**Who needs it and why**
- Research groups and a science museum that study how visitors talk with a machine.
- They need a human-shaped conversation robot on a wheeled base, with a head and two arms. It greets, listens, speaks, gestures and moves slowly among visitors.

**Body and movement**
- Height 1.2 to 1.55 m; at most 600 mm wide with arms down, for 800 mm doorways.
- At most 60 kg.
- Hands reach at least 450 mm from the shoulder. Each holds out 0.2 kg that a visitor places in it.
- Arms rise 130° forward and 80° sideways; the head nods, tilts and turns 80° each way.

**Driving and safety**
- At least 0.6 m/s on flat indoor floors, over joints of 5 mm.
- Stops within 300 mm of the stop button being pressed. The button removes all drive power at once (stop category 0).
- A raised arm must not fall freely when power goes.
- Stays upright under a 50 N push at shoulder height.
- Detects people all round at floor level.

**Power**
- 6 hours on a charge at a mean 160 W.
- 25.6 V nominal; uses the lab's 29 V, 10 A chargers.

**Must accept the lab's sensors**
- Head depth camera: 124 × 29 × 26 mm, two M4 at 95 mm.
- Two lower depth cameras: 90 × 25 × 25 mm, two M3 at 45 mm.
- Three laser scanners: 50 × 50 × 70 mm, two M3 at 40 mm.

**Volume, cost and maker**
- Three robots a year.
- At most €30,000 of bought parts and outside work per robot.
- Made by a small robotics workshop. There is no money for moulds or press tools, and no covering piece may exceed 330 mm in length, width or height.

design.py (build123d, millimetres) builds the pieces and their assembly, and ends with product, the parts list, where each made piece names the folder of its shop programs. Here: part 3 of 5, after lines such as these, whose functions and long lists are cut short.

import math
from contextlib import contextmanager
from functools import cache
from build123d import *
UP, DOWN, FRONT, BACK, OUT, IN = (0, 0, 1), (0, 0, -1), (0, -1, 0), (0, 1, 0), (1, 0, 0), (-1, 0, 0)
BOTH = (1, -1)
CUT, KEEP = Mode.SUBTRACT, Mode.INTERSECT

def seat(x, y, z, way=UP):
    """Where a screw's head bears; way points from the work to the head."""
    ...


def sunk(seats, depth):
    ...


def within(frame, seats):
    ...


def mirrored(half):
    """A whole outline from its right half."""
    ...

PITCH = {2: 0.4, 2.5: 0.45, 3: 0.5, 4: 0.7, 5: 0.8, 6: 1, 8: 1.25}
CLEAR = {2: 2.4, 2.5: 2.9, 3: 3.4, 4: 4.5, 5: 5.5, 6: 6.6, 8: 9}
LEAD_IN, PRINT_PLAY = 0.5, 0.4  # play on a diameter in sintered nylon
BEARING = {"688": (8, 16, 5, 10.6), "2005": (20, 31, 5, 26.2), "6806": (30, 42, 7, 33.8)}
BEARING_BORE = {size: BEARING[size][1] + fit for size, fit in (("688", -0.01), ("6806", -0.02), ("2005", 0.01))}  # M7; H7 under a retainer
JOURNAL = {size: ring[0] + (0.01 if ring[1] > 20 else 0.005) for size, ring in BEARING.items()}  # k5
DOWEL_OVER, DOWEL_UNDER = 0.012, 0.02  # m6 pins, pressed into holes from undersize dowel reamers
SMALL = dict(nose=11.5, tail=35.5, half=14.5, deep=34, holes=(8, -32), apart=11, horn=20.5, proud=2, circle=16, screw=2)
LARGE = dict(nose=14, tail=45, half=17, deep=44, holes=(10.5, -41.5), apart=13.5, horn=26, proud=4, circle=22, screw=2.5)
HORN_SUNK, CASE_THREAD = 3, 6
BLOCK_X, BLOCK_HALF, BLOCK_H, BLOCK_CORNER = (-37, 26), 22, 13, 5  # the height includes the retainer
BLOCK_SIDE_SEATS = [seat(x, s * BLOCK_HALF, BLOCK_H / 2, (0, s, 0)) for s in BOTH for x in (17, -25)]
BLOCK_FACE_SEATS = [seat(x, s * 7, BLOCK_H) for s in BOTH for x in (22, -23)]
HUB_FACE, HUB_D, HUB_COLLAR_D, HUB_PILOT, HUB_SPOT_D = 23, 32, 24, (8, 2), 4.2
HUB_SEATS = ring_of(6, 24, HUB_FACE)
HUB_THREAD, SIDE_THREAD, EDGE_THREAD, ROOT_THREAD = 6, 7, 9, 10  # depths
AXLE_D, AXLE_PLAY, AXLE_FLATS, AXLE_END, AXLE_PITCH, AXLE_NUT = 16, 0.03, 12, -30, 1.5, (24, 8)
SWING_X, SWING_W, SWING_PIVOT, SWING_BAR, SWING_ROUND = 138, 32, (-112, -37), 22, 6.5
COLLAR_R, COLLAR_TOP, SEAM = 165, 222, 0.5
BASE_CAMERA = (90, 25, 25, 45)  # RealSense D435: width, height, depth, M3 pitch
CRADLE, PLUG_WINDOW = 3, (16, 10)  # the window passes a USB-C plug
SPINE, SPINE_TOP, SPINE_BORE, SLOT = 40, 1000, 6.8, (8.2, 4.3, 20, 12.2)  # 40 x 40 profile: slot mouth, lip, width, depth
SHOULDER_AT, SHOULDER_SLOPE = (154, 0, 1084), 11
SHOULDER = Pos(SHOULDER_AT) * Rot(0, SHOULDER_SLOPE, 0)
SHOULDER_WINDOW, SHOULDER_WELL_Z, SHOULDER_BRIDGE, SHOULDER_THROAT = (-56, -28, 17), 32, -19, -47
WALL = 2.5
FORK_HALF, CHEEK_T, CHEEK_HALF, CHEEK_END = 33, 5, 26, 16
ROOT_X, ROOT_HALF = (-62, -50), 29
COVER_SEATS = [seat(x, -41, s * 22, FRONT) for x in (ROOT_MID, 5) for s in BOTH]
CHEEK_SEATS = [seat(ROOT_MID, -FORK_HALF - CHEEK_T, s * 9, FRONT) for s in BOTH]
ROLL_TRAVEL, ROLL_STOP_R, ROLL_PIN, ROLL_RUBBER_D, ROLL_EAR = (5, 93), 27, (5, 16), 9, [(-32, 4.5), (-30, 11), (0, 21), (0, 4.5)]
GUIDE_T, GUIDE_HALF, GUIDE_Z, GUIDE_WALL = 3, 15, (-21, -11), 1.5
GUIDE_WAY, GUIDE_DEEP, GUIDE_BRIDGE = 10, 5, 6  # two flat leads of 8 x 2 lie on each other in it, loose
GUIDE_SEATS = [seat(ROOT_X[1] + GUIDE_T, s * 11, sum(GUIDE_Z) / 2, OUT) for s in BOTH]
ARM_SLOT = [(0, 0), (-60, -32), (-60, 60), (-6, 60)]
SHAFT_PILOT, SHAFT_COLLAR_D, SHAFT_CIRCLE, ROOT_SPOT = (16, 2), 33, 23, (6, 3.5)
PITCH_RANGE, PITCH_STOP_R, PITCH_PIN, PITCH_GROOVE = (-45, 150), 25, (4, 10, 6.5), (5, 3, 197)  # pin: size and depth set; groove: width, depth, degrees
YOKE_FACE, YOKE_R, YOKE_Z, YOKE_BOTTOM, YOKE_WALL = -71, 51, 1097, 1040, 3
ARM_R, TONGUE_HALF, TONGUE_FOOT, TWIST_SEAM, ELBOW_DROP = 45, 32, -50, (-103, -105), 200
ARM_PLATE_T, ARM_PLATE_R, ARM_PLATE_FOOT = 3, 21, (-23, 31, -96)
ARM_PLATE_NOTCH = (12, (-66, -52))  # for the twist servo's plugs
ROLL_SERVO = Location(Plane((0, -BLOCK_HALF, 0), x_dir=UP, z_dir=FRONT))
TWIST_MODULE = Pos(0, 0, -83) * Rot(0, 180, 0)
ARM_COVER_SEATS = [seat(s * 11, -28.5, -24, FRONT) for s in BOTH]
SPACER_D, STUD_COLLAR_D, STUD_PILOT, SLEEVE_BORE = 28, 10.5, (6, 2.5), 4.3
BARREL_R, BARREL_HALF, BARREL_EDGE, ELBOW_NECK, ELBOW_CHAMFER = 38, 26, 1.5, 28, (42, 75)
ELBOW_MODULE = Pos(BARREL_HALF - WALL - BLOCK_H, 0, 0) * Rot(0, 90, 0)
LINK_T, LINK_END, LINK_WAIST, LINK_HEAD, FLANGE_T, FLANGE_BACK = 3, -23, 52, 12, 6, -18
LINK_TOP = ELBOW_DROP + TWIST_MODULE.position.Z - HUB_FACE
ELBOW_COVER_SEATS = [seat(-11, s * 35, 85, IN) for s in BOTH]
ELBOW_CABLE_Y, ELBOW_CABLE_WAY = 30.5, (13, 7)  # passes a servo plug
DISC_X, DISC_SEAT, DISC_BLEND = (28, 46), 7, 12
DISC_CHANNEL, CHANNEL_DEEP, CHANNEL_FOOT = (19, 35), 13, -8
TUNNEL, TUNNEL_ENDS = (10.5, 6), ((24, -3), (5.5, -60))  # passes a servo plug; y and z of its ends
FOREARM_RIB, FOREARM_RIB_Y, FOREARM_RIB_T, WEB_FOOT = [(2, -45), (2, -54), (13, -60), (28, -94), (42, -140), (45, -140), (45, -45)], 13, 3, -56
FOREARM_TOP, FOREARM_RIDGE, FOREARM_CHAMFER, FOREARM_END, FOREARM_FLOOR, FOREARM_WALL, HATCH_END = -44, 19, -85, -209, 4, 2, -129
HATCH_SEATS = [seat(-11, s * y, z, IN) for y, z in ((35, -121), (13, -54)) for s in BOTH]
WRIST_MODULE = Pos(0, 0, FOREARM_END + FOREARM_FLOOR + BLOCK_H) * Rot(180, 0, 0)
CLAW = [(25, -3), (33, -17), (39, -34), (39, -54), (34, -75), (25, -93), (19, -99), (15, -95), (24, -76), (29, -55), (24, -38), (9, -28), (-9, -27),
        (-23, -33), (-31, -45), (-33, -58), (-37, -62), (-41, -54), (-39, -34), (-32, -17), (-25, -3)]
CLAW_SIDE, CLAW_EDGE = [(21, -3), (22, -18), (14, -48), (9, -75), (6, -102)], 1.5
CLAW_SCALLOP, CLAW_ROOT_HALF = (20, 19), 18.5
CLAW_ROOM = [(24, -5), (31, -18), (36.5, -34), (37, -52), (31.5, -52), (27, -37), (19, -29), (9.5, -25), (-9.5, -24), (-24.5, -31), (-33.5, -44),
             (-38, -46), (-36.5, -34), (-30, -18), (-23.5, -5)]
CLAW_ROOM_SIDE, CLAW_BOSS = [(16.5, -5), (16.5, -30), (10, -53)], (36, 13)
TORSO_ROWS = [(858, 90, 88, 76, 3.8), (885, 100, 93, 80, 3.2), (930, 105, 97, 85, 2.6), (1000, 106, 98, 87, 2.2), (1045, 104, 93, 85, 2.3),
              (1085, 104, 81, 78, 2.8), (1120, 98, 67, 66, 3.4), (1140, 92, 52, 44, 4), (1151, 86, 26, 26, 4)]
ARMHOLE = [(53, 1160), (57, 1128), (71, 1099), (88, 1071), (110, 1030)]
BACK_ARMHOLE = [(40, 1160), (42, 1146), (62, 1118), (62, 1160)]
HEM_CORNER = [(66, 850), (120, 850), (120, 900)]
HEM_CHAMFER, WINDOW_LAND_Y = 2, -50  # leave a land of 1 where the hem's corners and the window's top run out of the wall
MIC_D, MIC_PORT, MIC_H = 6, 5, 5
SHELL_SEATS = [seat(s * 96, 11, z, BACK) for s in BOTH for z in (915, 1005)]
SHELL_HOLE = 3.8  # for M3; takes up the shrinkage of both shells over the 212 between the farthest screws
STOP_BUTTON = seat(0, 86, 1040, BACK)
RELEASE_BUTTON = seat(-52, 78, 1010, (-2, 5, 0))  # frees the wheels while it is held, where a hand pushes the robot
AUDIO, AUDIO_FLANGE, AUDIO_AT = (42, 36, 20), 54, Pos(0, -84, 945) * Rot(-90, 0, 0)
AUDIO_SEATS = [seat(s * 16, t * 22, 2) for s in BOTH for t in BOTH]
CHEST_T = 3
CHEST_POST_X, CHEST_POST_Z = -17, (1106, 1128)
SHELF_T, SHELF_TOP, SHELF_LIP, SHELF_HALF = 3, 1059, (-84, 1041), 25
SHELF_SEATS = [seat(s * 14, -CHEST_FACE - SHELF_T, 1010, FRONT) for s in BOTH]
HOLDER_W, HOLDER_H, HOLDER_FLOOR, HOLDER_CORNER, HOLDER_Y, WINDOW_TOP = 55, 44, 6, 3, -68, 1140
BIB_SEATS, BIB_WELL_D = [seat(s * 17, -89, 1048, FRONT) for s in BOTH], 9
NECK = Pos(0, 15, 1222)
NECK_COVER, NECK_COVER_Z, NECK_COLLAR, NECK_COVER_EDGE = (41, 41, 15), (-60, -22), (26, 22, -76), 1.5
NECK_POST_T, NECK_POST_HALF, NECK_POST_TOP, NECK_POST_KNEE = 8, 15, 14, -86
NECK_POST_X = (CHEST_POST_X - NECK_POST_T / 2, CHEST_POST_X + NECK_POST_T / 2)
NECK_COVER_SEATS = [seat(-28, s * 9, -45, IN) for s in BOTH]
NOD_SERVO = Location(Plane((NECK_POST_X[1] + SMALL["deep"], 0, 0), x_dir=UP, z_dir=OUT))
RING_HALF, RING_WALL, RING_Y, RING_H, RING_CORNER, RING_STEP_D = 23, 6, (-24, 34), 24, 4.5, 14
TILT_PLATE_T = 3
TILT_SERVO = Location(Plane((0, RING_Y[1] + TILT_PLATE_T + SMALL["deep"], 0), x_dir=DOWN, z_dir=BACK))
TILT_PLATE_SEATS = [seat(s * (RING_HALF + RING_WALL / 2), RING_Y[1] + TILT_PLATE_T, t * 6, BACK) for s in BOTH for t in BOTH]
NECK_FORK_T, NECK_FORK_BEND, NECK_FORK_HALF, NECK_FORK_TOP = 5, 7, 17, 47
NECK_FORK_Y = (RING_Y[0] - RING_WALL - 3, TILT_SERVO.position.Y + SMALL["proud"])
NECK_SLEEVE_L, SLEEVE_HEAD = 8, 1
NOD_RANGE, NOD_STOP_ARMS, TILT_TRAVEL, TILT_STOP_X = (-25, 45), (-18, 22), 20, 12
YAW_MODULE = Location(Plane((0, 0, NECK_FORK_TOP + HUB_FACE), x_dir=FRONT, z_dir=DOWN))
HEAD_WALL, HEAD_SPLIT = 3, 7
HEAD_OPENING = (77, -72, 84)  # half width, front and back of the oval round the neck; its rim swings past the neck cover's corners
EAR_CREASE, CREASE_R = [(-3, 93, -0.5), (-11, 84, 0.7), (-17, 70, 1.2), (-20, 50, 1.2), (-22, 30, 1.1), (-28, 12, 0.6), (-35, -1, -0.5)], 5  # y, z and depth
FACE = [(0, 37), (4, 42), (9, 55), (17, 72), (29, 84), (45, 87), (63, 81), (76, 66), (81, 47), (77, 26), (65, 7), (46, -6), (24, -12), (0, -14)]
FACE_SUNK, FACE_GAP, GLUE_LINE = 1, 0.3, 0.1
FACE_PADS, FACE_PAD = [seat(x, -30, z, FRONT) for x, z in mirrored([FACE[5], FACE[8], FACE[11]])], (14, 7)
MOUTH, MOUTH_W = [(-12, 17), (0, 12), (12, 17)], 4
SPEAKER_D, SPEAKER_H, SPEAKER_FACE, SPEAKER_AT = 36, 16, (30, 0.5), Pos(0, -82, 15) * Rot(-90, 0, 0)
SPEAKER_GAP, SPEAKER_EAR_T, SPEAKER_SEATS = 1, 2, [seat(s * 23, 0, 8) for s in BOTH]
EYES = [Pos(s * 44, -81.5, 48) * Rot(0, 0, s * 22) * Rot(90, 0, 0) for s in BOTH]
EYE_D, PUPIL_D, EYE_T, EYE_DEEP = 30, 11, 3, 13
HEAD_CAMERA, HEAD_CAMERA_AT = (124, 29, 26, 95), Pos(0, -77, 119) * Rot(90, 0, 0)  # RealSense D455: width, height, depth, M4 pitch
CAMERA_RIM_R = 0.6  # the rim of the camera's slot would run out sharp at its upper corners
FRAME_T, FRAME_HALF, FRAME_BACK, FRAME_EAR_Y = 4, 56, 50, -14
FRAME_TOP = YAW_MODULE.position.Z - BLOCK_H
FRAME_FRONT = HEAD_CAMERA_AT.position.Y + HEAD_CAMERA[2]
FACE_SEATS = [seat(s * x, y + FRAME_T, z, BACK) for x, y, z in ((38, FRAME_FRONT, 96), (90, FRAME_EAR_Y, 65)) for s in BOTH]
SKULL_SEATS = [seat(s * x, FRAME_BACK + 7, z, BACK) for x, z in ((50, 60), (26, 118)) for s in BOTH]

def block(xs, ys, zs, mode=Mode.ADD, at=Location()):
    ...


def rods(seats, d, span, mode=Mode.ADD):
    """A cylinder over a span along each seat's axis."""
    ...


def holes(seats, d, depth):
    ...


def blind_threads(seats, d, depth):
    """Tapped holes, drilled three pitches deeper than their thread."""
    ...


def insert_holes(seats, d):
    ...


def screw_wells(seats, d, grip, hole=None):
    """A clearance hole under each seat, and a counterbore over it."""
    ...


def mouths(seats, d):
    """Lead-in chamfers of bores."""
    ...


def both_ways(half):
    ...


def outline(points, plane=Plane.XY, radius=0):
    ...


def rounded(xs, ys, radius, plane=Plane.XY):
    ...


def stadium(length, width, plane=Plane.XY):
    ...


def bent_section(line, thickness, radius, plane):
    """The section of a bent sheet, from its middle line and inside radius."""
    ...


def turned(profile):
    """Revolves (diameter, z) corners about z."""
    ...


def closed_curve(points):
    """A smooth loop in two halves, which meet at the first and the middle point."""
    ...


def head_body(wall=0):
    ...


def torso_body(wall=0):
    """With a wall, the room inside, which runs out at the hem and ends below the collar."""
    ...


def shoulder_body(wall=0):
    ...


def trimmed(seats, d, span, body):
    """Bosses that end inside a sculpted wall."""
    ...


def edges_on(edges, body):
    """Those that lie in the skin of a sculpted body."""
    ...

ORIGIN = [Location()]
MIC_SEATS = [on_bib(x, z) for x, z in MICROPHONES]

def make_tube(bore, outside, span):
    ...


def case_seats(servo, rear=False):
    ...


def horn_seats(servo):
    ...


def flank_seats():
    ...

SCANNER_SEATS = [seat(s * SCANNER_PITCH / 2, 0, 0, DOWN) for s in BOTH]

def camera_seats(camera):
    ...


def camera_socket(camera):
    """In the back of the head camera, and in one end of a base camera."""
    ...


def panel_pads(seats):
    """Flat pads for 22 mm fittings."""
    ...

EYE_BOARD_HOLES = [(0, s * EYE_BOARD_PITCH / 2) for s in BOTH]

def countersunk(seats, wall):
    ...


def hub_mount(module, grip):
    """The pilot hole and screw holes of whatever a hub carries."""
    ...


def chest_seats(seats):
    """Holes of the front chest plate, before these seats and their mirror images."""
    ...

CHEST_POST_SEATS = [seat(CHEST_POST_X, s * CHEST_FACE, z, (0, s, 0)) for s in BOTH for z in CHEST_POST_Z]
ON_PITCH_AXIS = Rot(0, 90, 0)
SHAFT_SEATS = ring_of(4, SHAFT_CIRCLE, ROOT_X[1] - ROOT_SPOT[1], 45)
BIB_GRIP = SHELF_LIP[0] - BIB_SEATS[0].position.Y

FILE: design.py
@cache
def vest():
    """Bib and back shell, before they are parted."""
    with BuildPart() as shell:
        add(torso_body())
        add(torso_body(WALL), mode=CUT)
        with BuildSketch(Plane.XZ):
            with BuildLine():
                Spline(*ARMHOLE)
                Polyline(ARMHOLE[-1], (130, ARMHOLE[-1][1]), (130, ARMHOLE[0][1]), ARMHOLE[0])
            make_face()
            Polygon(*HEM_CORNER, align=None)
            mirror(about=Plane.YZ)
        extrude(amount=120, both=True, mode=CUT)
        hem = shell.edges().filter_by_position(Axis.Z, TORSO_ROWS[0][0] + 5, HEM_CORNER[2][1])
        chamfer(edges_on(hem, torso_body(WALL)), HEM_CHAMFER)
        rods([Rot(0, 0, a) * SHOULDER * seat(YOKE_FACE - 1, 0, 0, OUT) for a in (0, 180)], 2 * YOKE_R + 4, (0, 60), CUT)
        block(both_ways(70), both_ways(21), (WINDOW_TOP, 1170), CUT)
        block(both_ways(NECK_COLLAR[0] + 2), (0, NECK.position.Y + NECK_COLLAR[1] + 2), (WINDOW_TOP, 1170), CUT)
    return shell.part


SHELL_GRIP = SHELL_SEATS[0].position.Y
BACK_SHELL_SEATS = [Rot(0, 0, 180) * s for s in sunk(chest_seats(SHELF_SEATS), -8)]


def make_bib():
    shell = vest()
    audio_feet = within(AUDIO_AT, sunk(AUDIO_SEATS, 2))
    bosses = trimmed(sunk(SHELL_SEATS, SHELL_GRIP) + audio_feet, 9, (-50, 0), torso_body(1))
    with BuildPart() as bib:
        add(shell)
        block(both_ways(150), (-SEAM / 2, 150), (800, 1200), CUT)
        add(bosses)
        rods(BIB_SEATS, BIB_WELL_D + 3, (-BIB_GRIP, 1.5))
        rods(MIC_SEATS, MIC_D + 3, (-MIC_H - 1, -1.5))
        block(both_ways(HOLDER_W / 2 + 1), (-150, -30), (SHELF_TOP - 0.5, WINDOW_TOP), CUT)
        block(both_ways(HOLDER_W / 2 + 1), (-150, WINDOW_LAND_Y), (WINDOW_TOP, WINDOW_TOP + WALL), CUT)
        holes(BIB_SEATS, CLEAR[3], BIB_GRIP)
        rods(BIB_SEATS, BIB_WELL_D, (0, 10), CUT)
        insert_holes(sunk(SHELL_SEATS, SHELL_GRIP) + audio_feet, 3)
        rods(MIC_SEATS, MIC_PORT, (-2, 3), CUT)
        rods(MIC_SEATS, MIC_D + PRINT_PLAY, (-MIC_H - 4, -1.5), CUT)
    return bib.part


def make_back_shell():
    shell = vest()
    bosses = trimmed(SHELL_SEATS, 10, (-SHELL_GRIP, 50), torso_body(1))
    pillars = trimmed(BACK_SHELL_SEATS, 12, (-8, 70), torso_body(1))
    with BuildPart() as back:
        add(shell)
        block(both_ways(150), (-150, SEAM / 2), (800, 1200), CUT)
        add([bosses, pillars])
        panel_pads([STOP_BUTTON, RELEASE_BUTTON])
        for s in BOTH:
            extrude(outline([(s * x, z) for x, z in BACK_ARMHOLE], Plane.XZ), 120, both=True, mode=CUT)
        screw_wells(SHELL_SEATS, 3, SHELL_GRIP, SHELL_HOLE)
        screw_wells(BACK_SHELL_SEATS, 3, 8)
    return back.part


# ================================================================ Shoulder

ROOT_THREADS = {d: [Rot(a, 0, 0) * s for a in (0, 180) for s in seats] for d, seats in (
    (4, sunk(CHEEK_SEATS, CHEEK_T)), (3, sunk(COVER_SEATS[:2], -COVER_SEATS[0].position.Y - FORK_HALF)))}


def make_shoulder_root():
    """The back of the shoulder fork"""
    bolts = within(ON_PITCH_AXIS, SHAFT_SEATS)
    with BuildPart() as root:
        block(ROOT_X, both_ways(FORK_HALF), both_ways(ROOT_HALF))
        with BuildSketch(Plane.YZ.offset(ROOT_X[0])):
            with BuildLine() as track:
                CenterArc((0, 0), PITCH_STOP_R, 90 - PITCH_GROOVE[2] / 2, PITCH_GROOVE[2])
            SlotArc(track.edge(), PITCH_GROOVE[0])
        extrude(amount=PITCH_GROOVE[1], mode=CUT)
        blind_threads(sunk(GUIDE_SEATS, GUIDE_T), 3, HUB_THREAD)
        holes([seat(ROOT_X[1], 0, 0, OUT)], SHAFT_PILOT[0], ROOT_X[1] - ROOT_X[0])
        mouths([seat(ROOT_X[1], 0, 0, OUT), seat(ROOT_X[0], 0, 0, IN)], SHAFT_PILOT[0])
        holes(bolts, CLEAR[3], ROOT_X[1] - ROOT_X[0])
        rods(bolts, ROOT_SPOT[0], (0, ROOT_SPOT[1]), CUT)
        for d, seats in ROOT_THREADS.items():
            blind_threads(seats, d, ROOT_THREAD)
    return root.part


def make_cable_guide():
    face, foot = ROOT_X[1], GUIDE_Z[0]
    with BuildPart() as guide:
        block((face, face + GUIDE_T), both_ways(GUIDE_HALF), GUIDE_Z)
        extrude(rounded((face + GUIDE_DEEP, face + GUIDE_DEEP + GUIDE_WALL), (foot, foot + GUIDE_BRIDGE), 0.6, Plane.XZ), GUIDE_WAY / 2, both=True)
        for s in BOTH:
            block((face, face + GUIDE_DEEP + GUIDE_WALL), (s * GUIDE_WAY / 2, s * (GUIDE_WAY / 2 + GUIDE_WALL)), (foot, foot + GUIDE_BRIDGE))
        block((face, face + GUIDE_DEEP), both_ways(GUIDE_WAY / 2), GUIDE_Z, CUT)
        holes(GUIDE_SEATS, CLEAR[3], GUIDE_T)
    return guide.part


CHEEK_FACE = -FORK_HALF - CHEEK_T
ROLL_PIN_SEAT = Rot(0, -SHOULDER_SLOPE - ROLL_TRAVEL[0], 0) * seat(-ROLL_STOP_R, CHEEK_FACE, 0, FRONT)
COVER_GRIP = CHEEK_FACE - COVER_SEATS[0].position.Y
CHEEK_HORN_SEATS = sunk(within(Rot(0, -SHOULDER_SLOPE, 0) * ROLL_SERVO, horn_seats(LARGE)), CHEEK_FACE + BLOCK_HALF + LARGE["proud"])


def cheek_outline(grown, y):
    end, half = CHEEK_END + grown, CHEEK_HALF + grown
    return outline([(ROOT_X[0] - grown, -half), (end - 6, -half), (end, 10 - half), (end, half - 10), (end - 6, half), (ROOT_X[0] - grown, half)], Plane.XZ.offset(-y), 2)


def cheek():
    with BuildPart() as plate:
        extrude(cheek_outline(0, -FORK_HALF), CHEEK_T)
        holes(CHEEK_SEATS, CLEAR[4], CHEEK_T)
        holes(sunk(COVER_SEATS[:2], COVER_GRIP), CLEAR[3], CHEEK_T)
        holes(sunk(COVER_SEATS[2:], COVER_GRIP), 3, CHEEK_T)
        holes([ROLL_PIN_SEAT], ROLL_PIN[0] - DOWEL_UNDER, CHEEK_T)
    return plate.part


def make_horn_cheek():
    """Screwed to the roll servo's horn"""
    with BuildPart() as plate:
        add(cheek())
        holes(CHEEK_HORN_SEATS, CLEAR[2.5], CHEEK_T)
    return plate.part


def make_idler_cheek():
    """Holds the idler bearing"""
    with BuildPart() as plate:
        add(cheek())
        holes([seat(0, CHEEK_FACE, 0, FRONT)], BEARING_BORE["688"], CHEEK_T)
    return plate.part


SPACER_L = FORK_HALF - BLOCK_HALF - LARGE["proud"]


def make_horn_spacer():
    with BuildPart() as spacer:
        rods(ORIGIN, SPACER_D, (LARGE["proud"], LARGE["proud"] + SPACER_L))
        holes(sunk(horn_seats(LARGE), -SPACER_L), CLEAR[2.5], SPACER_L)
    return spacer.part


STUD_COLLAR = FORK_HALF - BLOCK_HALF - ARM_PLATE_T
STUD_L = STUD_COLLAR + CHEEK_T


def pin_profile(length):
    bore = JOURNAL["688"]
    return [(bore, length - LEAD_IN), (bore - 2 * LEAD_IN, length)]

STUD = [(STUD_PILOT[0] - 0.02, -STUD_PILOT[1]), (STUD_PILOT[0] - 0.02, 0), (STUD_COLLAR_D, 0), (STUD_COLLAR_D, STUD_COLLAR), (JOURNAL["688"], STUD_COLLAR), *pin_profile(STUD_L)]
SLEEVE = [(STUD_COLLAR_D, -SLEEVE_HEAD), (STUD_COLLAR_D, 0), (JOURNAL["688"], 0), *pin_profile(NECK_SLEEVE_L)]


def make_idler_stud():
    """Tapped M4; the head of its screw lies in the recess of the servo's back"""
    with BuildPart() as stud:
        turned([(4, -STUD_PILOT[1]), *STUD, (4, STUD_L)])
    return stud.part


@cache
def make_shoulder_cover_a():
    """The left shoulder's front half, and the right one's rear half."""
    bosses = trimmed(COVER_SEATS, 9, (-COVER_GRIP, 8), shoulder_body(1))
    with BuildPart() as well:
        block((SHOULDER_WINDOW[0] - WALL, SHOULDER_WINDOW[1] + WALL), both_ways(SHOULDER_WINDOW[2] + WALL), (SHOULDER_WELL_Z, 99))
        add(shoulder_body(1), mode=KEEP)
        Sphere(ARM_R + 2, mode=CUT)
    with BuildPart() as cover:
        add(shoulder_body())
        add(shoulder_body(WALL), mode=CUT)
        add([bosses, well.part])
        block(both_ways(99), (-SEAM / 4, 99), both_ways(99), CUT)
        throat = [(SHOULDER_THROAT, -99), (99, -99), (99, 99), (SHOULDER_BRIDGE, 99), (SHOULDER_BRIDGE, 0), (SHOULDER_THROAT, 0)]
        extrude(outline(throat, Plane.XZ), FORK_HALF, mode=CUT)
        extrude(cheek_outline(0.4, 0), -CHEEK_FACE, mode=CUT)
        block(SHOULDER_WINDOW[:2], both_ways(SHOULDER_WINDOW[2]), (0, 99), CUT)
        screw_wells(COVER_SEATS, 3, COVER_GRIP)
    return cover.part


def make_shoulder_cover_b():
    half = make_shoulder_cover_a()
    with BuildPart() as cover:
        add(half)
        mirror(about=Plane.XZ, mode=Mode.REPLACE)
    return cover.part


# ================================================================ Upper arm

ARM_PLATE_FACE = BLOCK_HALF + ARM_PLATE_T
ARM_COVER_GRIP = -ARM_COVER_SEATS[0].position.Y - ARM_PLATE_FACE
ARM_PLATE_SERVO_SEATS = sunk(within(ROLL_SERVO, case_seats(LARGE)), -ARM_PLATE_T)
ARM_PLATE_BLOCK_SEATS = sunk(within(TWIST_MODULE, BLOCK_SIDE_SEATS[2:]), -ARM_PLATE_T)
ARM_PLATE_AXIS = seat(0, -ARM_PLATE_FACE, 0, FRONT)


def arm_plate():
    """One of the two plates that join the roll servo to the twist module"""
    inner, outer, foot = ARM_PLATE_FOOT
    with BuildPart() as plate:
        with BuildSketch(Plane.XZ.offset(BLOCK_HALF)):
            Polygon((-ARM_PLATE_R, 0), (-ARM_PLATE_R, -48), (inner, -80), (inner, foot), (outer, foot), (outer, -80), (ARM_PLATE_R, -48), (ARM_PLATE_R, 0), align=None)
            Circle(ARM_PLATE_R)
            Polygon(*((x, -z) for x, z in ROLL_EAR), align=None)
            Polygon(*reversed(ROLL_EAR), align=None, rotation=ROLL_TRAVEL[0] - ROLL_TRAVEL[1])
        extrude(amount=ARM_PLATE_T)
        extrude(rounded((ARM_PLATE_NOTCH[0], ARM_R), ARM_PLATE_NOTCH[1], 3, Plane.XZ.offset(BLOCK_HALF)), ARM_PLATE_T, mode=CUT)
        holes(ARM_PLATE_SERVO_SEATS, CLEAR[2.5], ARM_PLATE_T)
        holes(ARM_PLATE_BLOCK_SEATS, CLEAR[3], ARM_PLATE_T)
        holes(sunk(ARM_COVER_SEATS, ARM_COVER_GRIP), 2.5, ARM_PLATE_T)
    return plate.part


def make_horn_plate():
    with BuildPart() as plate:
        add(arm_plate())
        holes([ARM_PLATE_AXIS], LARGE["horn"] + 1, ARM_PLATE_T)
    return plate.part


def make_idler_plate():
    with BuildPart() as plate:
        add(arm_plate())
        holes([ARM_PLATE_AXIS], STUD_PILOT[0], ARM_PLATE_T)
    return plate.part


def upper_arm_body(wall):
    with BuildPart() as body:
        with BuildSketch(Plane.XZ):
            with BuildLine():
                Polyline((0, ARM_R - wall), (0, TWIST_SEAM[0] - wall), (ARM_R - wall, TWIST_SEAM[0] - wall), (ARM_R - wall, 0))
                CenterArc((0, 0), ARM_R - wall, 0, 90)
            make_face()
        revolve(axis=Axis.Z)
        for s in BOTH:
            block(both_ways(99), (s * (TONGUE_HALF - wall), s * 99), (TONGUE_FOOT - wall, 99), CUT)
    return body.part


@cache
def make_arm_cover_a():
    """The left upper arm's front half, and the right one's rear half."""
    outside, room = upper_arm_body(0), upper_arm_body(WALL)
    with BuildPart() as cover:
        add(outside)
        add(room, mode=CUT)
        block(both_ways(99), (-SEAM / 4, 99), both_ways(199), CUT)
        rods(ARM_COVER_SEATS, 9.5, (-ARM_COVER_GRIP, 2))
        block((-1, 1), (-ARM_R + 1, -ARM_PLATE_FACE), (ARM_PLATE_FOOT[2], -72))
        screw_wells(ARM_COVER_SEATS, 2.5, ARM_COVER_GRIP)
        rods([ARM_PLATE_AXIS], SPACER_D + 2, (0, 10), CUT)
        extrude(outline(ARM_SLOT, Plane.XZ), GUIDE_WAY / 2, dir=FRONT, mode=CUT)
        with BuildSketch(Plane.XZ.offset(BLOCK_HALF - 1)):  # the roll stop's track
            with BuildLine() as track:
                CenterArc((0, 0), ROLL_STOP_R, 180, ROLL_TRAVEL[0] - ROLL_TRAVEL[1])
            SlotArc(track.edge(), ROLL_RUBBER_D + 2)
        extrude(amount=ARM_R, mode=CUT)
    return cover.part


def make_arm_cover_b():
    half = make_arm_cover_a()
    with BuildPart() as cover:
        add(half)
        mirror(about=Plane.XZ, mode=Mode.REPLACE)
    return cover.part


# ================================================================ Elbow, forearm and claw

TWIST_IN_ELBOW = Pos(0, 0, ELBOW_DROP) * TWIST_MODULE
LINK_MID = ELBOW_MODULE.position.X + BLOCK_H / 2
LINK_SIDES = [Pos(LINK_MID, 0) * Rot(0, 0, turn) * Pos(-LINK_MID, 0) for turn in (0, 180)]
LINK_SEATS = [seat(LINK_MID + s * 7.5, -BLOCK_HALF - LINK_T, LINK_TOP - FLANGE_T / 2, FRONT) for s in BOTH] + sunk(within(ELBOW_MODULE, BLOCK_SIDE_SEATS[2:]), -LINK_T)
FLANGE_SEATS = within(TWIST_IN_ELBOW, sunk(HUB_SEATS, -FLANGE_T))
FLANGE_THREADS = [side * s for side in LINK_SIDES for s in sunk(LINK_SEATS[:2], LINK_T)]


def make_twist_flange():
    """Hangs on the twist hub"""
    with BuildPart() as flange:
        extrude(rounded((FLANGE_BACK, LINK_MID + LINK_HEAD), both_ways(BLOCK_HALF), 1, Plane.XY.offset(LINK_TOP)), -FLANGE_T)
        hub_mount(TWIST_IN_ELBOW, FLANGE_T)
        blind_threads(FLANGE_THREADS, 3, HUB_THREAD)
    return flange.part


def make_elbow_link():
    """One of the two straps from the twist flange to the elbow module"""
    half = [(BLOCK_H / 2, LINK_END), (BLOCK_H / 2, LINK_WAIST), (LINK_HEAD, LINK_TOP - 16), (LINK_HEAD, LINK_TOP + 1.5)]
    with BuildPart() as link:
        extrude(Pos(LINK_MID, 0) * outline(mirrored(half), Plane.XZ.offset(BLOCK_HALF), 2), LINK_T)
        countersunk(LINK_SEATS, LINK_T)
    return link.part


def chamfered_tube(wall, ridge, near, far, end):
    """The arm's tube from end to near, cut back at front and rear from far to a ridge."""
    way = math.copysign(1, end - near)
    lean = wall * math.hypot(1, (ARM_R - ridge) / (far - near))
    slope = (ARM_R - ridge) / abs(far - near)
    with BuildPart() as tube:
        rods(ORIGIN, 2 * (ARM_R - wall), (near + way * wall, end))
        extrude(outline(mirrored([(ridge - lean, near), (ridge - lean + slope * abs(end - near), end)]), Plane.YZ), ARM_R + 1, both=True, mode=KEEP)
    return tube.part


def elbow_body(wall):
    tube = chamfered_tube(wall, ELBOW_NECK, *ELBOW_CHAMFER, ELBOW_DROP + TWIST_SEAM[1] + wall)
    with BuildPart() as body:
        rods([seat(0, 0, 0, OUT)], 2 * (BARREL_R - wall), both_ways(BARREL_HALF - wall))
        if not wall:
            chamfer(body.edges().filter_by(GeomType.CIRCLE), BARREL_EDGE)
        block(both_ways(BARREL_HALF - wall), both_ways(ELBOW_NECK - wall), (0, ELBOW_CHAMFER[0] + 2 * wall))
        add(tube)
    return body.part


def bossed_shell(outside, room, seats, core):
    """A shell with bosses that run along x from wall to wall."""
    bosses = trimmed(seats, 9.5, (-60, 60), core)
    with BuildPart() as shell:
        add(outside)
        add(room, mode=CUT)
        add(bosses)
    return shell.part


ELBOW_GRIP = -ELBOW_COVER_SEATS[0].position.X
ELBOW_INNER_SEATS = sunk(within(ELBOW_MODULE, case_seats(SMALL, True)[:2]), -WALL)
ELBOW_OUTER_SEATS = sunk(within(ELBOW_MODULE, BLOCK_FACE_SEATS), -WALL)


@cache
def elbow_shell():
    return bossed_shell(elbow_body(0), elbow_body(WALL), ELBOW_COVER_SEATS, elbow_body(1))


def make_elbow_inner():
    shell = elbow_shell()
    with BuildPart() as cover:
        add(shell)
        block((0, 99), both_ways(99), both_ways(199), CUT)
        screw_wells(ELBOW_COVER_SEATS, 3, ELBOW_GRIP)
        holes(ELBOW_INNER_SEATS, CLEAR[2.5], WALL)
    return cover.part


def make_elbow_outer():
    shell = elbow_shell()
    with BuildPart() as cover:
        add(shell)
        block((-99, 0), both_ways(99), both_ways(199), CUT)
        insert_holes(sunk(ELBOW_COVER_SEATS, ELBOW_GRIP), 3)
        holes([seat(BARREL_HALF, 0, 0, OUT)], HUB_D + 2, WALL)
        holes(ELBOW_OUTER_SEATS, CLEAR[3], WALL)
        for s in BOTH:
            extrude(Pos(0, s * ELBOW_CABLE_Y) * Rot(90, 0, 0) * stadium(*ELBOW_CABLE_WAY, Plane.YZ.offset(BARREL_HALF)), -WALL, mode=CUT)
    return cover.part


def forearm_body(wall):
    return chamfered_tube(wall, FOREARM_RIDGE, FOREARM_TOP, FOREARM_CHAMFER, FOREARM_END + (wall and FOREARM_FLOOR))


@cache
def forearm_shell():
    return bossed_shell(forearm_body(0), forearm_body(FOREARM_WALL), HATCH_SEATS[:2], forearm_body(1))


HATCH_GRIP = -HATCH_SEATS[0].position.X
TUNNEL_X = DISC_X[0] + CHANNEL_DEEP - TUNNEL[0] / 2 - 0.1
DISC_SEATS = within(ELBOW_MODULE, sunk(HUB_SEATS, -DISC_SEAT))
WRIST_SEATS = within(WRIST_MODULE, sunk(BLOCK_FACE_SEATS, -FOREARM_FLOOR))


def hatch_lugs(xs):
    """Lugs for the hatch's upper screws, under the forearm's top."""
    for at in HATCH_SEATS[2:]:
        block(xs, (at.position.Y - 4.5, at.position.Y + 4.5), (at.position.Z - 4.5, FOREARM_TOP - 1))


def make_forearm():
    shell, along = forearm_shell(), [seat(0, 0, 0, OUT)]
    with BuildPart() as disc:
        rods(along, 2 * BARREL_R, DISC_X)
        fillet(disc.edges().filter_by(GeomType.CIRCLE).sort_by(Axis.X)[-1], 3)
    with BuildPart() as web:
        with BuildSketch(Plane.YZ.offset(DISC_X[0])) as waist:
            Circle(BARREL_R - 0.3)
            Rectangle(2 * FOREARM_RIDGE - 1, -WEB_FOOT, align=(Align.CENTER, Align.MAX))
            fillet(waist.vertices().filter_by_position(Axis.Y, FOREARM_TOP, -DISC_CHANNEL[0]), DISC_BLEND)
        extrude(amount=ARM_R)
        rods(ORIGIN, 2 * ARM_R - 0.6, (WEB_FOOT, CHANNEL_FOOT), KEEP)
    with BuildPart() as ribs:
        for s in BOTH:
            extrude(outline(FOREARM_RIB, Plane.XZ.offset(s * FOREARM_RIB_Y)), FOREARM_RIB_T / 2, both=True)
        add(forearm_body(1), mode=KEEP)
    with BuildPart() as arm:
        add(shell)
        block((-99, 0), both_ways(99), (HATCH_END, 0), CUT)
        add([disc.part, web.part, ribs.part])
        hatch_lugs((0, 10))
        with BuildSketch(Plane.YZ.offset(DISC_X[0])) as channel:
            Circle(DISC_CHANNEL[1])
            Circle(DISC_CHANNEL[0], mode=CUT)
            with Locations((0, CHANNEL_FOOT)):
                Rectangle(2 * BARREL_R, BARREL_R, align=(Align.CENTER, Align.MAX), mode=CUT)
            fillet(channel.vertices().filter_by_position(Axis.Y, CHANNEL_FOOT - 1, CHANNEL_FOOT + 1), 4)
        extrude(amount=CHANNEL_DEEP, mode=CUT)
        for s in BOTH:
            top, foot = (Vector(TUNNEL_X, s * y, z) for y, z in TUNNEL_ENDS)
            extrude(rounded(*(both_ways(size / 2) for size in TUNNEL), 1.5, Plane(top, x_dir=OUT, z_dir=foot - top)), (foot - top).length, mode=CUT)
        rods([ELBOW_MODULE], HUB_D + 0.6, (BLOCK_H, HUB_FACE), CUT)
        rods([ELBOW_MODULE], HUB_PILOT[0] + 0.3, (HUB_FACE, HUB_FACE + 3), CUT)
        screw_wells(DISC_SEATS, 3, DISC_SEAT)
        insert_holes(sunk(HATCH_SEATS, HATCH_GRIP), 3)
        holes([seat(0, 0, FOREARM_END, DOWN)], HUB_D + 2, FOREARM_FLOOR)
        holes(WRIST_SEATS, CLEAR[3], FOREARM_FLOOR)
    return arm.part


def make_hatch():
    shell = forearm_shell()
    with BuildPart() as hatch:
        add(shell)
        block((-99, 0), both_ways(99), (HATCH_END + SEAM, 0), KEEP)
        hatch_lugs((-40, 0))
        screw_wells(HATCH_SEATS, 3, HATCH_GRIP)
    return hatch.part


WRIST_IN_CLAW = Pos(0, 0, -FOREARM_END) * WRIST_MODULE
CLAW_SEATS = within(WRIST_IN_CLAW, sunk(HUB_SEATS[1::2], -DISC_SEAT))


def make_claw():
    with BuildPart() as room:
        extrude(outline(CLAW_ROOM, Plane.XZ), 30, both=True)
        extrude(outline(mirrored(CLAW_ROOM_SIDE), Plane.YZ), 60, both=True, mode=KEEP)
        rods(ORIGIN, CLAW_BOSS[0], (-CLAW_BOSS[1], 0), CUT)
    with BuildPart() as claw:
        with BuildSketch(Plane.XZ):
            with BuildLine():
                Spline(*CLAW)
                Line(CLAW[-1], CLAW[0])
            make_face()
        extrude(amount=30, both=True)
        with BuildSketch(Plane.YZ):
            with BuildLine():
                Spline(*CLAW_SIDE)
                Polyline(CLAW_SIDE[0], (0, CLAW_SIDE[0][1]), (0, CLAW_SIDE[-1][1]), CLAW_SIDE[-1])
            make_face()
            mirror(about=Plane.YZ)
        extrude(amount=60, both=True, mode=KEEP)
        fillet([edge for edge in claw.edges() if edge.length > 100], CLAW_EDGE)
        with BuildSketch(Plane.XZ.offset(CLAW_ROOT_HALF), Plane.XZ.offset(-CLAW_ROOT_HALF - 10)):
            Ellipse(*CLAW_SCALLOP)
        extrude(amount=10, mode=CUT)
        add(room.part, mode=CUT)
        rods([WRIST_IN_CLAW], HUB_D + 0.6, (BLOCK_H, HUB_FACE), CUT)
        rods([WRIST_IN_CLAW], HUB_PILOT[0] + 0.3, (HUB_FACE, HUB_FACE + 3), CUT)
        holes(CLAW_SEATS, CLEAR[3], DISC_SEAT)
        rods(CLAW_SEATS, 6.2, (0, 22), CUT)
    return claw.part


# ================================================================ Neck

NECK_POST_SERVO_SEATS = sunk(within(NOD_SERVO, case_seats(SMALL, True)), -NECK_POST_T)
NECK_POST_FOOT_SEATS = sunk(within(NECK.inverse(), CHEST_POST_SEATS), CHEST_T)
NECK_POST_AXIS = seat(NECK_POST_X[0], 0, 0, IN)
NECK_COVER_GRIP = NECK_POST_X[0] - NECK_COVER_SEATS[0].position.X
NECK_STOP_LIFT = (RING_H + ROLL_RUBBER_D) / 2
NOD_PIN_SEATS = [Rot(-end, 0, 0) * seat(NECK_POST_X[0], arm, -NECK_STOP_LIFT, IN) for end, arm in zip(NOD_RANGE, NOD_STOP_ARMS)]
NOD_PIN_PROUD = ROLL_PIN[1] - NECK_POST_T


def make_neck_post():
    """Stands between the chest plates and carries the pitch servo"""
    front, back, foot = -SPINE / 2 - NECK.position.Y, SPINE / 2 - NECK.position.Y, CHEST_POST_Z[0] - 7 - NECK.position.Z
    with BuildPart() as post:
        extrude(outline([(front, foot), (back, foot), (back, NECK_POST_KNEE + 2), (NECK_POST_HALF, NECK_POST_KNEE + 12), (NECK_POST_HALF, NECK_POST_TOP),
                         (-NECK_POST_HALF, NECK_POST_TOP), (-NECK_POST_HALF, NECK_POST_KNEE + 3), (front, NECK_POST_KNEE - 1)], Plane.YZ.offset(NECK_POST_X[0]), 2), NECK_POST_T)
        holes(NECK_POST_SERVO_SEATS, CLEAR[2.5], NECK_POST_T)
        holes(sunk(NECK_COVER_SEATS, NECK_COVER_GRIP), CLEAR[3], NECK_POST_T)
        holes([NECK_POST_AXIS], 4, NECK_POST_T)
        holes(NOD_PIN_SEATS, ROLL_PIN[0] - DOWEL_UNDER, NECK_POST_T)
        blind_threads(NECK_POST_FOOT_SEATS, 4, EDGE_THREAD)
    return post.part


RING_OUTSIDE = RING_HALF + RING_WALL
RING_HORN_SEATS = sunk(within(NOD_SERVO, horn_seats(SMALL)), -RING_WALL)
RING_BEARING_SEAT = seat(-RING_OUTSIDE, 0, 0, IN)
RING_IDLER_SEAT = seat(0, RING_Y[0] - RING_WALL, 0, FRONT)


def make_neck_ring():
    """The gimbal between pitch and roll; the roll plate closes its back"""
    with BuildPart() as ring:
        block(both_ways(RING_OUTSIDE), (RING_Y[0] - RING_WALL, RING_Y[1]), both_ways(RING_H / 2))
        extrude(rounded(both_ways(RING_HALF), (RING_Y[0], RING_Y[1] + 10), RING_CORNER), RING_H, both=True, mode=CUT)
        holes(RING_HORN_SEATS, CLEAR[2], RING_WALL)
        holes([RING_BEARING_SEAT], BEARING_BORE["688"], BEARING["688"][2])
        mouths([RING_BEARING_SEAT], BEARING_BORE["688"])
        holes([RING_BEARING_SEAT], RING_STEP_D, RING_WALL)
        holes([RING_IDLER_SEAT], 4, RING_WALL)
        blind_threads(sunk(TILT_PLATE_SEATS, TILT_PLATE_T), 3, SIDE_THREAD)
    return ring.part


TILT_SERVO_SEATS = sunk(within(TILT_SERVO, case_seats(SMALL, True)), -TILT_PLATE_T)


def make_roll_plate():
    """Carries the neck's roll servo"""
    with BuildPart() as plate:
        shape = [(RING_OUTSIDE + 1, -RING_H / 2), (RING_OUTSIDE + 1, RING_H / 2), (SMALL["half"], SMALL["tail"] + 0.5)]
        extrude(outline(mirrored(shape), Plane.XZ.offset(-RING_Y[1]), 2), -TILT_PLATE_T)
        holes(TILT_PLATE_SEATS, CLEAR[3], TILT_PLATE_T)
        holes(TILT_SERVO_SEATS, CLEAR[2.5], TILT_PLATE_T)
    return plate.part


NECK_FORK_LINE = [(y, z) for y, zs in ((NECK_FORK_Y[0] - NECK_FORK_T / 2, (-13, NECK_FORK_TOP - NECK_FORK_T / 2)),
                                       (NECK_FORK_Y[1] + NECK_FORK_T / 2, (NECK_FORK_TOP - NECK_FORK_T / 2, -13))) for z in zs]
NECK_FORK_HORN_SEATS = sunk(within(TILT_SERVO, horn_seats(SMALL)), -NECK_FORK_T)
NECK_FORK_BEARING_SEAT = seat(0, NECK_FORK_Y[0] - NECK_FORK_T, 0, FRONT)
TILT_STOP_Z = (NECK_STOP_LIFT + TILT_STOP_X * math.sin(math.radians(TILT_TRAVEL))) / math.cos(math.radians(TILT_TRAVEL))
TILT_PIN_SEATS = [Pos(x, 0, TILT_STOP_Z) * NECK_FORK_BEARING_SEAT for x in both_ways(TILT_STOP_X)]


def make_neck_fork():
    """Rolls on the gimbal and carries the yaw hub"""
    with BuildPart() as fork:
        extrude(bent_section(NECK_FORK_LINE, NECK_FORK_T, NECK_FORK_BEND, Plane.YZ), NECK_FORK_HALF, both=True)
        fillet(fork.edges().filter_by(Axis.Y).group_by(Axis.Z)[0], 12)
        hub_mount(YAW_MODULE, NECK_FORK_T)
        holes(NECK_FORK_HORN_SEATS, CLEAR[2], NECK_FORK_T)
        holes([NECK_FORK_BEARING_SEAT], BEARING_BORE["688"], NECK_FORK_T)
        holes(TILT_PIN_SEATS, ROLL_PIN[0] - DOWEL_UNDER, NECK_FORK_T)
    return fork.part


def make_idler_sleeve():
    with BuildPart() as sleeve:
        turned([(SLEEVE_BORE, -SLEEVE_HEAD), *SLEEVE, (SLEEVE_BORE, NECK_SLEEVE_L)])
    return sleeve.part


def neck_cover(side):
    def octagon(wall, z):
        x, y, corner = NECK_COVER[0] - wall, NECK_COVER[1] - wall, NECK_COVER[2] - 0.6 * wall
        return outline(mirrored([(x - corner, -y), (x, corner - y), (x, y - corner), (x - corner, y)]), Plane.XY.offset(z), 2)

    half, deep, foot = NECK_COLLAR
    with BuildPart() as cover:
        extrude(octagon(0, NECK_COVER_Z[0]), NECK_COVER_Z[1] - NECK_COVER_Z[0])
        chamfer(cover.edges().group_by(Axis.Z)[0], NECK_COVER_EDGE)
        extrude(rounded(both_ways(half), both_ways(deep), 4, Plane.XY.offset(foot)), NECK_COVER_Z[0] - foot)
        extrude(octagon(WALL, NECK_COVER_Z[0] + WALL), 60, mode=CUT)
        block(both_ways(half - WALL), both_ways(deep - WALL), (foot, 0), CUT)
        block(both_ways(NECK_FORK_HALF + 2), (deep, 60), (NECK_COVER_Z[0], 0), CUT)  # the roll servo swings through here
        block((-side * 60, side * SEAM / 4), both_ways(60), (foot, 0), CUT)
        for at in NECK_COVER_SEATS:
            rods([seat(0, at.position.Y, at.position.Z, OUT)], 9, (side * (NECK_COVER[0] - 1), NECK_POST_X[side > 0]))
    return cover.part


def make_neck_cover_left():
    with BuildPart() as cover:
        add(neck_cover(1))
        insert_holes(sunk(NECK_COVER_SEATS, NECK_COVER_GRIP + NECK_POST_T), 3)
    return cover.part


def make_neck_cover_right():
    with BuildPart() as cover:
        add(neck_cover(-1))
        screw_wells(NECK_COVER_SEATS, 3, NECK_COVER_GRIP)
    return cover.part


# ================================================================ Head

FRAME_SEATS = within(YAW_MODULE, sunk(BLOCK_FACE_SEATS, -FRAME_T))
HEAD_CAMERA_SEATS = within(HEAD_CAMERA_AT, sunk(camera_seats(HEAD_CAMERA), -FRAME_T))
# The leads rise through two spouts that reach below the fork's bridge. They lie outside its front leg, and stop 10 degrees short of its rear arm at full turn.
FRAME_DUCT, SPOUT_BORE, SPOUT_D, SPOUT_FOOT, SPOUT_LIP = (45, -36), 16, 21, 38, 1.2
EYE_DUCT = (42, 64)  # cable hole in the wall
SKULL_GRIP = SKULL_SEATS[0].position.Y - FRAME_BACK


def make_head_frame():
    """A floor on the yaw module, a wall for the camera, and lugs for both shells"""
    floor, ear = FRAME_TOP - FRAME_T, FACE_SEATS[2].position
    ducts = [seat(s * FRAME_DUCT[0], FRAME_DUCT[1], 0) for s in BOTH]
    with BuildPart() as spouts:
        rods(ducts, SPOUT_D, (SPOUT_FOOT, FRAME_TOP + 2))
        rods(ducts, SPOUT_BORE, (SPOUT_FOOT, FRAME_TOP + 2), CUT)
        fillet(spouts.edges().filter_by(GeomType.CIRCLE), SPOUT_LIP)
    with BuildPart() as frame:
        plan = [(FRAME_HALF, FRAME_FRONT), (FRAME_HALF, FRAME_EAR_Y - 8), (ear.X - 8, FRAME_EAR_Y), (ear.X + 6, FRAME_EAR_Y), (ear.X + 6, FRAME_EAR_Y + FRAME_T), (FRAME_HALF, FRAME_BACK)]
        extrude(outline(mirrored(plan), Plane.XY.offset(floor)), FRAME_T)
        wall = [(FRAME_HALF, floor), (FRAME_HALF, HEAD_CAMERA_AT.position.Z + 2), (FRAME_HALF - 6, HEAD_CAMERA_AT.position.Z + 8)]
        extrude(outline(mirrored(wall), Plane.XZ.offset(-FRAME_FRONT)), -FRAME_T)
        for s in BOTH:
            block((s * (ear.X - 6), s * (ear.X + 6)), (FRAME_EAR_Y, FRAME_EAR_Y + FRAME_T), (floor, ear.Z + 6))
            rib = outline([(FRAME_FRONT, floor), (FRAME_BACK - 5, floor), (FRAME_BACK - 5, SKULL_SEATS[2].position.Z), (FRAME_FRONT, SKULL_SEATS[2].position.Z)], Plane.YZ.offset(s * SKULL_SEATS[2].position.X))
            extrude(rib, 1.25, both=True)
        rods(sunk(SKULL_SEATS, SKULL_GRIP), 9, (-14, 0))
        extrude(rounded((FRAME_FRONT + 14, FRAME_BACK - 22), (FRAME_TOP + 8, SKULL_SEATS[2].position.Z - 9), 8, Plane.YZ), 30, both=True, mode=CUT)
        rods([YAW_MODULE], HUB_D + 3, (BLOCK_H, HUB_FACE), CUT)
        rods(ducts, SPOUT_BORE + 2, (floor, FRAME_TOP), CUT)
        add(spouts.part)
        rods([seat(EYE_DUCT[0], FRAME_FRONT, EYE_DUCT[1], BACK)], 12, (0, FRAME_T), CUT)
        block(*(both_ways(size / 2) for size in PLUG_WINDOW), (0, FRAME_T), CUT, HEAD_CAMERA_AT * camera_socket(HEAD_CAMERA))
        holes(FRAME_SEATS + FACE_SEATS, CLEAR[3], FRAME_T)
        holes(HEAD_CAMERA_SEATS, CLEAR[4], FRAME_T)
        insert_holes(sunk(SKULL_SEATS, SKULL_GRIP), 3)
    return frame.part


def face_outline(grown):
    """The heart of the face plate, as a prism along y."""
    loop = mirrored(FACE)
    points = []
    for k, (x, z) in enumerate(loop):
        along = (Vector(loop[(k + 1) % len(loop)]) - Vector(loop[k - 1])).normalized()
        points.append((x - grown * along.Y, -20, z + grown * along.X))
    return Solid.extrude(Face(closed_curve(points)), (0, -100, 0))


@cache
def head_shell():
    half, front, back = HEAD_OPENING
    with BuildPart() as shell:
        add(head_body())
        add(head_body(HEAD_WALL), mode=CUT)
        with BuildSketch(), Locations((0, (front + back) / 2)):
            Ellipse(half, (back - front) / 2)
        extrude(amount=-60, mode=CUT)
    return shell.part


def ear_crease(side):
    """The soft groove before the ear's rim."""
    skin = [head_body().find_intersection_points(Axis((0, y, z), (side, 0, 0))) for y, z, _ in EAR_CREASE]
    skin = [max(hits, key=lambda hit: side * hit[0].X) for hits in skin]
    with BuildPart() as crease:
        with BuildLine() as path:
            Spline(*(at + way * (CREASE_R - row[2]) for (at, way), row in zip(skin, EAR_CREASE)))
        with BuildSketch(path.line ^ 0):
            Circle(CREASE_R)
        sweep()
    return crease.part


def make_face_shell():
    shell, prism, creases = head_shell(), face_outline(FACE_GAP), [ear_crease(s) for s in BOTH]
    with BuildPart() as pads:  # the face plate is bonded to them
        add(trimmed(FACE_PADS, FACE_PAD[0], (0, 70), head_body(1)))
        add(head_body(FACE_PAD[1]), mode=CUT)
    with BuildPart() as window:
        add(prism)
        add(Pos(0, FACE_SUNK + GLUE_LINE, 0) * head_body(HEAD_WALL), mode=CUT)
    bosses = trimmed(sunk(FACE_SEATS, FRAME_T), 8, (-60, 0), head_body(1))
    with BuildPart() as face:
        add(shell)
        block(both_ways(150), (HEAD_SPLIT - SEAM / 2, 150), (-99, 199), CUT)
        add([bosses, pads.part])
        add([window.part, *creases], mode=CUT)
        extrude(stadium(HEAD_CAMERA[0] + 1, HEAD_CAMERA[1] + 1, Plane(HEAD_CAMERA_AT).offset(-HEAD_CAMERA[2] - FRAME_T)), 60, mode=CUT)
        fillet(edges_on(face.edges(Select.LAST), head_body()), CAMERA_RIM_R)
        insert_holes(sunk(FACE_SEATS, FRAME_T), 3)
    return face.part


def make_rear_shell():
    """The back of the head"""
    shell = head_shell()
    bosses = trimmed(SKULL_SEATS, 10, (-SKULL_GRIP, 60), head_body(1))
    with BuildPart() as rear:
        add(shell)
        block(both_ways(150), (-150, HEAD_SPLIT + SEAM / 2), (-99, 199), CUT)
        add(bosses)
        screw_wells(SKULL_SEATS, 3, SKULL_GRIP)
    return rear.part


EYE_POSTS = [eye * seat(x, y, -EYE_DEEP, DOWN) for eye in EYES for x, y in EYE_BOARD_HOLES]


SPEAKER_POSTS = within(SPEAKER_AT, sunk(SPEAKER_SEATS, SPEAKER_EAR_T))


def make_face_plate():
    prism, shift = face_outline(0), Pos(0, FACE_SUNK, 0)
    with BuildPart() as speaker_seat:
        rods([SPEAKER_AT], SPEAKER_D + 4, (-30, 1))
        rods(SPEAKER_POSTS, 9, (-30, 0))
        add(shift * head_body(1), mode=KEEP)
    with BuildPart() as plate:
        add(prism)
        add(shift * head_body(), mode=KEEP)
        add(shift * head_body(HEAD_WALL), mode=CUT)
        add(speaker_seat.part)
        rods([SPEAKER_AT], SPEAKER_D + PRINT_PLAY, (0, SPEAKER_H), CUT)
        holes([SPEAKER_AT], SPEAKER_FACE[0], SPEAKER_GAP)
        rods(EYES, EYE_D + 4, (-EYE_DEEP, -2.8))
        rods(EYE_POSTS, 8, (3.8 - EYE_DEEP, 0))
        rods(EYES, EYE_D + PRINT_PLAY, (-EYE_T, 5), CUT)
        holes(EYES, EYE_D - 2, EYE_DEEP)
        insert_holes(EYE_POSTS + SPEAKER_POSTS, 3)
        with BuildSketch(Plane.XZ.offset(70)):
            with BuildLine() as smile:
                ThreePointArc(*MOUTH)
            SlotArc(smile.edge(), MOUTH_W)
        extrude(amount=40, mode=CUT)
    return plate.part


def make_iris():
    return make_tube(PUPIL_D + 0.2, EYE_D, (-EYE_T, 0))


def make_pupil():
    with BuildPart() as pupil:
        rods(ORIGIN, PUPIL_D, (-EYE_T, 0))
    return pupil.part


# ================================================================ What each piece is

WHITE, GREEN, GREY, BLACK = "white paint", "#1f7a34 paint", "#b9bec2 paint", "black plastic"
SHEET, BAR, NYLON = "aluminium 5052-H32", "aluminium 6061-T6", "PA12"


def made(material, finish, *names):
    return {name: {"folder": name.lower().replace(" ", "_"), "material": material, "finish": finish} for name in names}

def tapped(seats, d, depth, male=False, pitch=None):
    return [{"male": male, "d": d, "pitch": pitch or PITCH[d], "from": tuple(s.position), "to": tuple(end.position)} for s, end in zip(seats, sunk(seats, depth))]


def bought(name, finish, material, grams, threads=()):
    return {"bought": name, "finish": finish, "material": material, "grams": grams, **({"threads": list(threads)} if threads else {})}


def case_threads(servo):
    return tapped(case_seats(servo) + case_seats(servo, True) + (flank_seats() if servo is LARGE else []), 2.5, CASE_THREAD)


def horn_threads(servo):
    return tapped(horn_seats(servo), servo["screw"], servo["proud"] + HORN_SUNK)


def panel_thread(barrel):
    return tapped(ORIGIN, 22, barrel, True, 1)


SMALL_SERVO = "bus servo 29 x 47 x 34, 12 V 2.3 A, 353:1, 4.1 N m stall, 46 rpm, RS-485, absolute encoder"
LARGE_SERVO = "bus servo 34 x 59 x 44, 12 V 4.4 A, 272:1, 10.6 N m stall, 30 rpm, RS-485, absolute encoder"
HUB_MOTOR = "hub motor wheel 150 mm, brushless 24 V 150 W, 5 N m, 12 N m peak, with encoder and 3.5 N m spring-applied brake"
CASTOR = "swivel castor, 50 mm wheel, 64 high, plate 42 x 42, 40 kg"
LASER_SCANNER = "laser scanner Hokuyo UST-10LX, 12 V 4 W"
D435, D455 = "depth camera RealSense D435, USB 5 V 2 W", "depth camera RealSense D455, USB 5 V 2 W"
BEARING_6806, BEARING_2005 = "ball bearing 6806-ZZ 30 x 42 x 7", "crossed-roller bearing RAU 2005 20 x 31 x 5"

PIECES = {
    **made("mild steel S235", "black paint", "Floor plate"),
    **made("mild steel S235", "zinc steel", "Clevis", "Torque plate", "Stop disc", "Elbow stop disc"),
    **made("stainless steel 303", "stainless steel", "Pivot pin", "Spring post", "Idler stud", "Idler sleeve"),
    **made("stainless steel 304", "stainless steel", "Horn shim"),
    **made("alloy steel 42CrMo4", "blackened steel", "Shoulder wheel", "Shoulder pinion"),
    **made("spring steel", "spring steel", "Wheel spring"),
    **made("aluminium 6063-T6", "aluminium", "Spine"),
    **made(BAR, "aluminium", "Swing arm", "Deck post", "Bearing block", "Output hub", "Shoulder housing", "Shoulder shaft", "Shoulder root", "Horn spacer", "Neck ring",
           "Horn cheek", "Idler cheek", "Neck post", "Twist flange", "Battery stop", "Spring cap", "Bearing retainer", "Bumper spacer"),
    **made(BAR, WHITE, "Bumper bar", "Bumper splice", "Bumper arm"),
    **made(SHEET, "aluminium", "Battery strap", "Deck", "Tray", "Top ring", "Gusset", "Ring angle", "Chest plate", "Servo shim", "Scanner shelf", "Horn plate",
           "Idler plate", "Elbow link", "Roll plate", "Neck fork"),
    **made(NYLON, WHITE, "Base nose", "Base tail", "Base side", "Base switch side", "Base scanner side", "Skirt top", "Skirt belly",
           "Skirt back", "Skirt apron", "Skirt vent", "Skirt hip a", "Skirt hip b", "Skirt flank a", "Skirt flank b", "Skirt port left", "Skirt port right",
           "Yoke left", "Yoke right", "Scanner holder", "Shoulder cover a", "Shoulder cover b", "Arm cover a", "Arm cover b", "Elbow inner", "Elbow outer",
           "Forearm", "Hatch", "Face shell", "Rear shell"),
    **made(NYLON, GREEN, "Bib", "Back shell"),
    **made(NYLON, GREY, "Claw", "Face plate", "Neck cover left", "Neck cover right"),
    **made(NYLON, "black paint", "Skirt fitting"),
    **made(NYLON, "dark grey plastic", "Head frame", "Cable comb", "Cable guide"),
    **made("acrylic", "#3f8cf0 plastic", "Iris"),
    **made("acrylic", BLACK, "Pupil"),
    **made("FR4", "green plastic", "Power board", "Hub board", "Eye board"),
    "Small servo": bought(SMALL_SERVO, BLACK, "aluminium", 76, case_threads(SMALL)),
    "Small servo horn": bought(SMALL_SERVO, "aluminium", "aluminium", 6, horn_threads(SMALL)),
    "Roll servo": bought(LARGE_SERVO, BLACK, "aluminium", 155, case_threads(LARGE)),
    "Roll servo horn": bought(LARGE_SERVO, "aluminium", "aluminium", 10, horn_threads(LARGE)),
    "Pitch servo": bought(LARGE_SERVO, BLACK, "aluminium", 155, case_threads(LARGE)),
    "Pitch servo horn": bought(LARGE_SERVO, "aluminium", "aluminium", 10, horn_threads(LARGE)),
    "Needle bearing": bought("drawn-cup needle bearing HK0808 8 x 12 x 8", "steel", "steel", 3),
    "Pinion pin": bought("hardened dowel pin ISO 8734 8 m6 x 16", "steel", "steel", 6),
    "Pitch stop pin": bought("hardened dowel pin ISO 8734 4 m6 x 10", "steel", "steel", 1),
    "Roll stop pin": bought("hardened dowel pin ISO 8734 5 m6 x 16", "steel", "steel", 2.5),
    "Roll stop rubber": bought("rubber tube 5 x 9 x 11, 90 Shore A", "black rubber", "rubber", 0.6),
    "Nod stop pin": bought("hardened dowel pin ISO 8734 5 m6 x 16", "steel", "steel", 2.5),
    "Nod stop rubber": bought("rubber tube 5 x 9 x 8, 90 Shore A", "black rubber", "rubber", 0.4),
    "Wheel stator": bought(HUB_MOTOR, "steel", "steel", 1400, tapped([seat(AXLE_END, 0, 0, IN)], AXLE_D, -AXLE_END - SWING_W / 2, True, AXLE_PITCH)),
    "Axle nut": {"bought": "ISO4035 M16x1.5"},
    "Wheel": bought(HUB_MOTOR, "black rubber", "aluminium", 1500),
    "Castor plate": bought(CASTOR, "zinc steel", "steel", 65),
    "Castor fork": bought(CASTOR, "zinc steel", "steel", 80),
    "Castor wheel": bought(CASTOR, "grey plastic", "PA6", 35),
    "Pivot bush": bought("sintered bronze bush 8 x 12 x 16", "bronze", "bronze", 7),
    "Buffer": bought("self-adhesive rubber buffer ring 24 x 8 x 8", "black rubber", "rubber", 4),
    "Battery": bought("LiFePO4 battery 25.6 V 45 Ah with protection board, balancer and thermistor", "#27408b plastic", "ABS", 10100),
    "Wheel driver": bought("two-channel brushless driver 24 V, 2 x 18 A peak, CAN, with inputs for safe torque off, a safety edge and brake release, and two brake outputs", BLACK, "aluminium", 400),
    "Converter": bought("DC-DC converter 24 V to 12 V 40 A, with enable input", "aluminium", "aluminium", 300),
    "Computer": bought("embedded computer 12 V 60 W with USB, Ethernet, CAN, RS-485 and 12 V outputs", "dark grey paint", "aluminium", 1600),
    "Safety relay": bought("two-channel safety relay 24 V 2 W, monitored reset, four instant outputs, a signal contact and a 3 s delayed output", "#e8c51c plastic", "PA6", 120),
    "Fan": bought("fan 80 x 25, 12 V 2 W", BLACK, "PBT", 80),
    "Speaker": bought("boxed loudspeaker, flat diaphragm 30 mm, with damping mesh and rim gasket, 4 ohm 5 W", BLACK, "ABS", 70),
    "Audio interface": bought("USB interface for 16 microphones with 5 W amplifier, 5 V", "dark grey plastic", "ABS", 55),
    "Microphone": bought("electret microphone capsule 6 x 5", BLACK, "aluminium", 0.3),
    "Scanner": bought(LASER_SCANNER, BLACK, "PC", 122, tapped(SCANNER_SEATS, 3, 6)),
    "Scanner lid": bought(LASER_SCANNER, "#f29a1d plastic", "PC", 8),
    "Base camera": bought(D435, "aluminium", "aluminium", 68, tapped(camera_seats(BASE_CAMERA), 3, 6)),
    "Base camera glass": bought(D435, BLACK, "PC", 4),
    "Head camera": bought(D455, "aluminium", "aluminium", 110, tapped(camera_seats(HEAD_CAMERA), 4, 6)),
    "Head camera glass": bought(D455, BLACK, "PC", 6),
    "Dome camera": bought("wide-angle USB camera 26 mm, 5 V 1 W", BLACK, "ABS", 18),
    "Stop button": bought("emergency stop button 22 mm, latching, two normally closed contacts 24 V 3 A", "red plastic", "PA6", 45, panel_thread(40)),
    "Reset button": bought("push button 22 mm, normally open 24 V 3 A", "#2b59a8 plastic", "PA6", 25, panel_thread(30)),
    "Release button": bought("push button 22 mm, momentary, normally open 24 V 3 A", "#e8c51c plastic", "PA6", 25, panel_thread(30)),
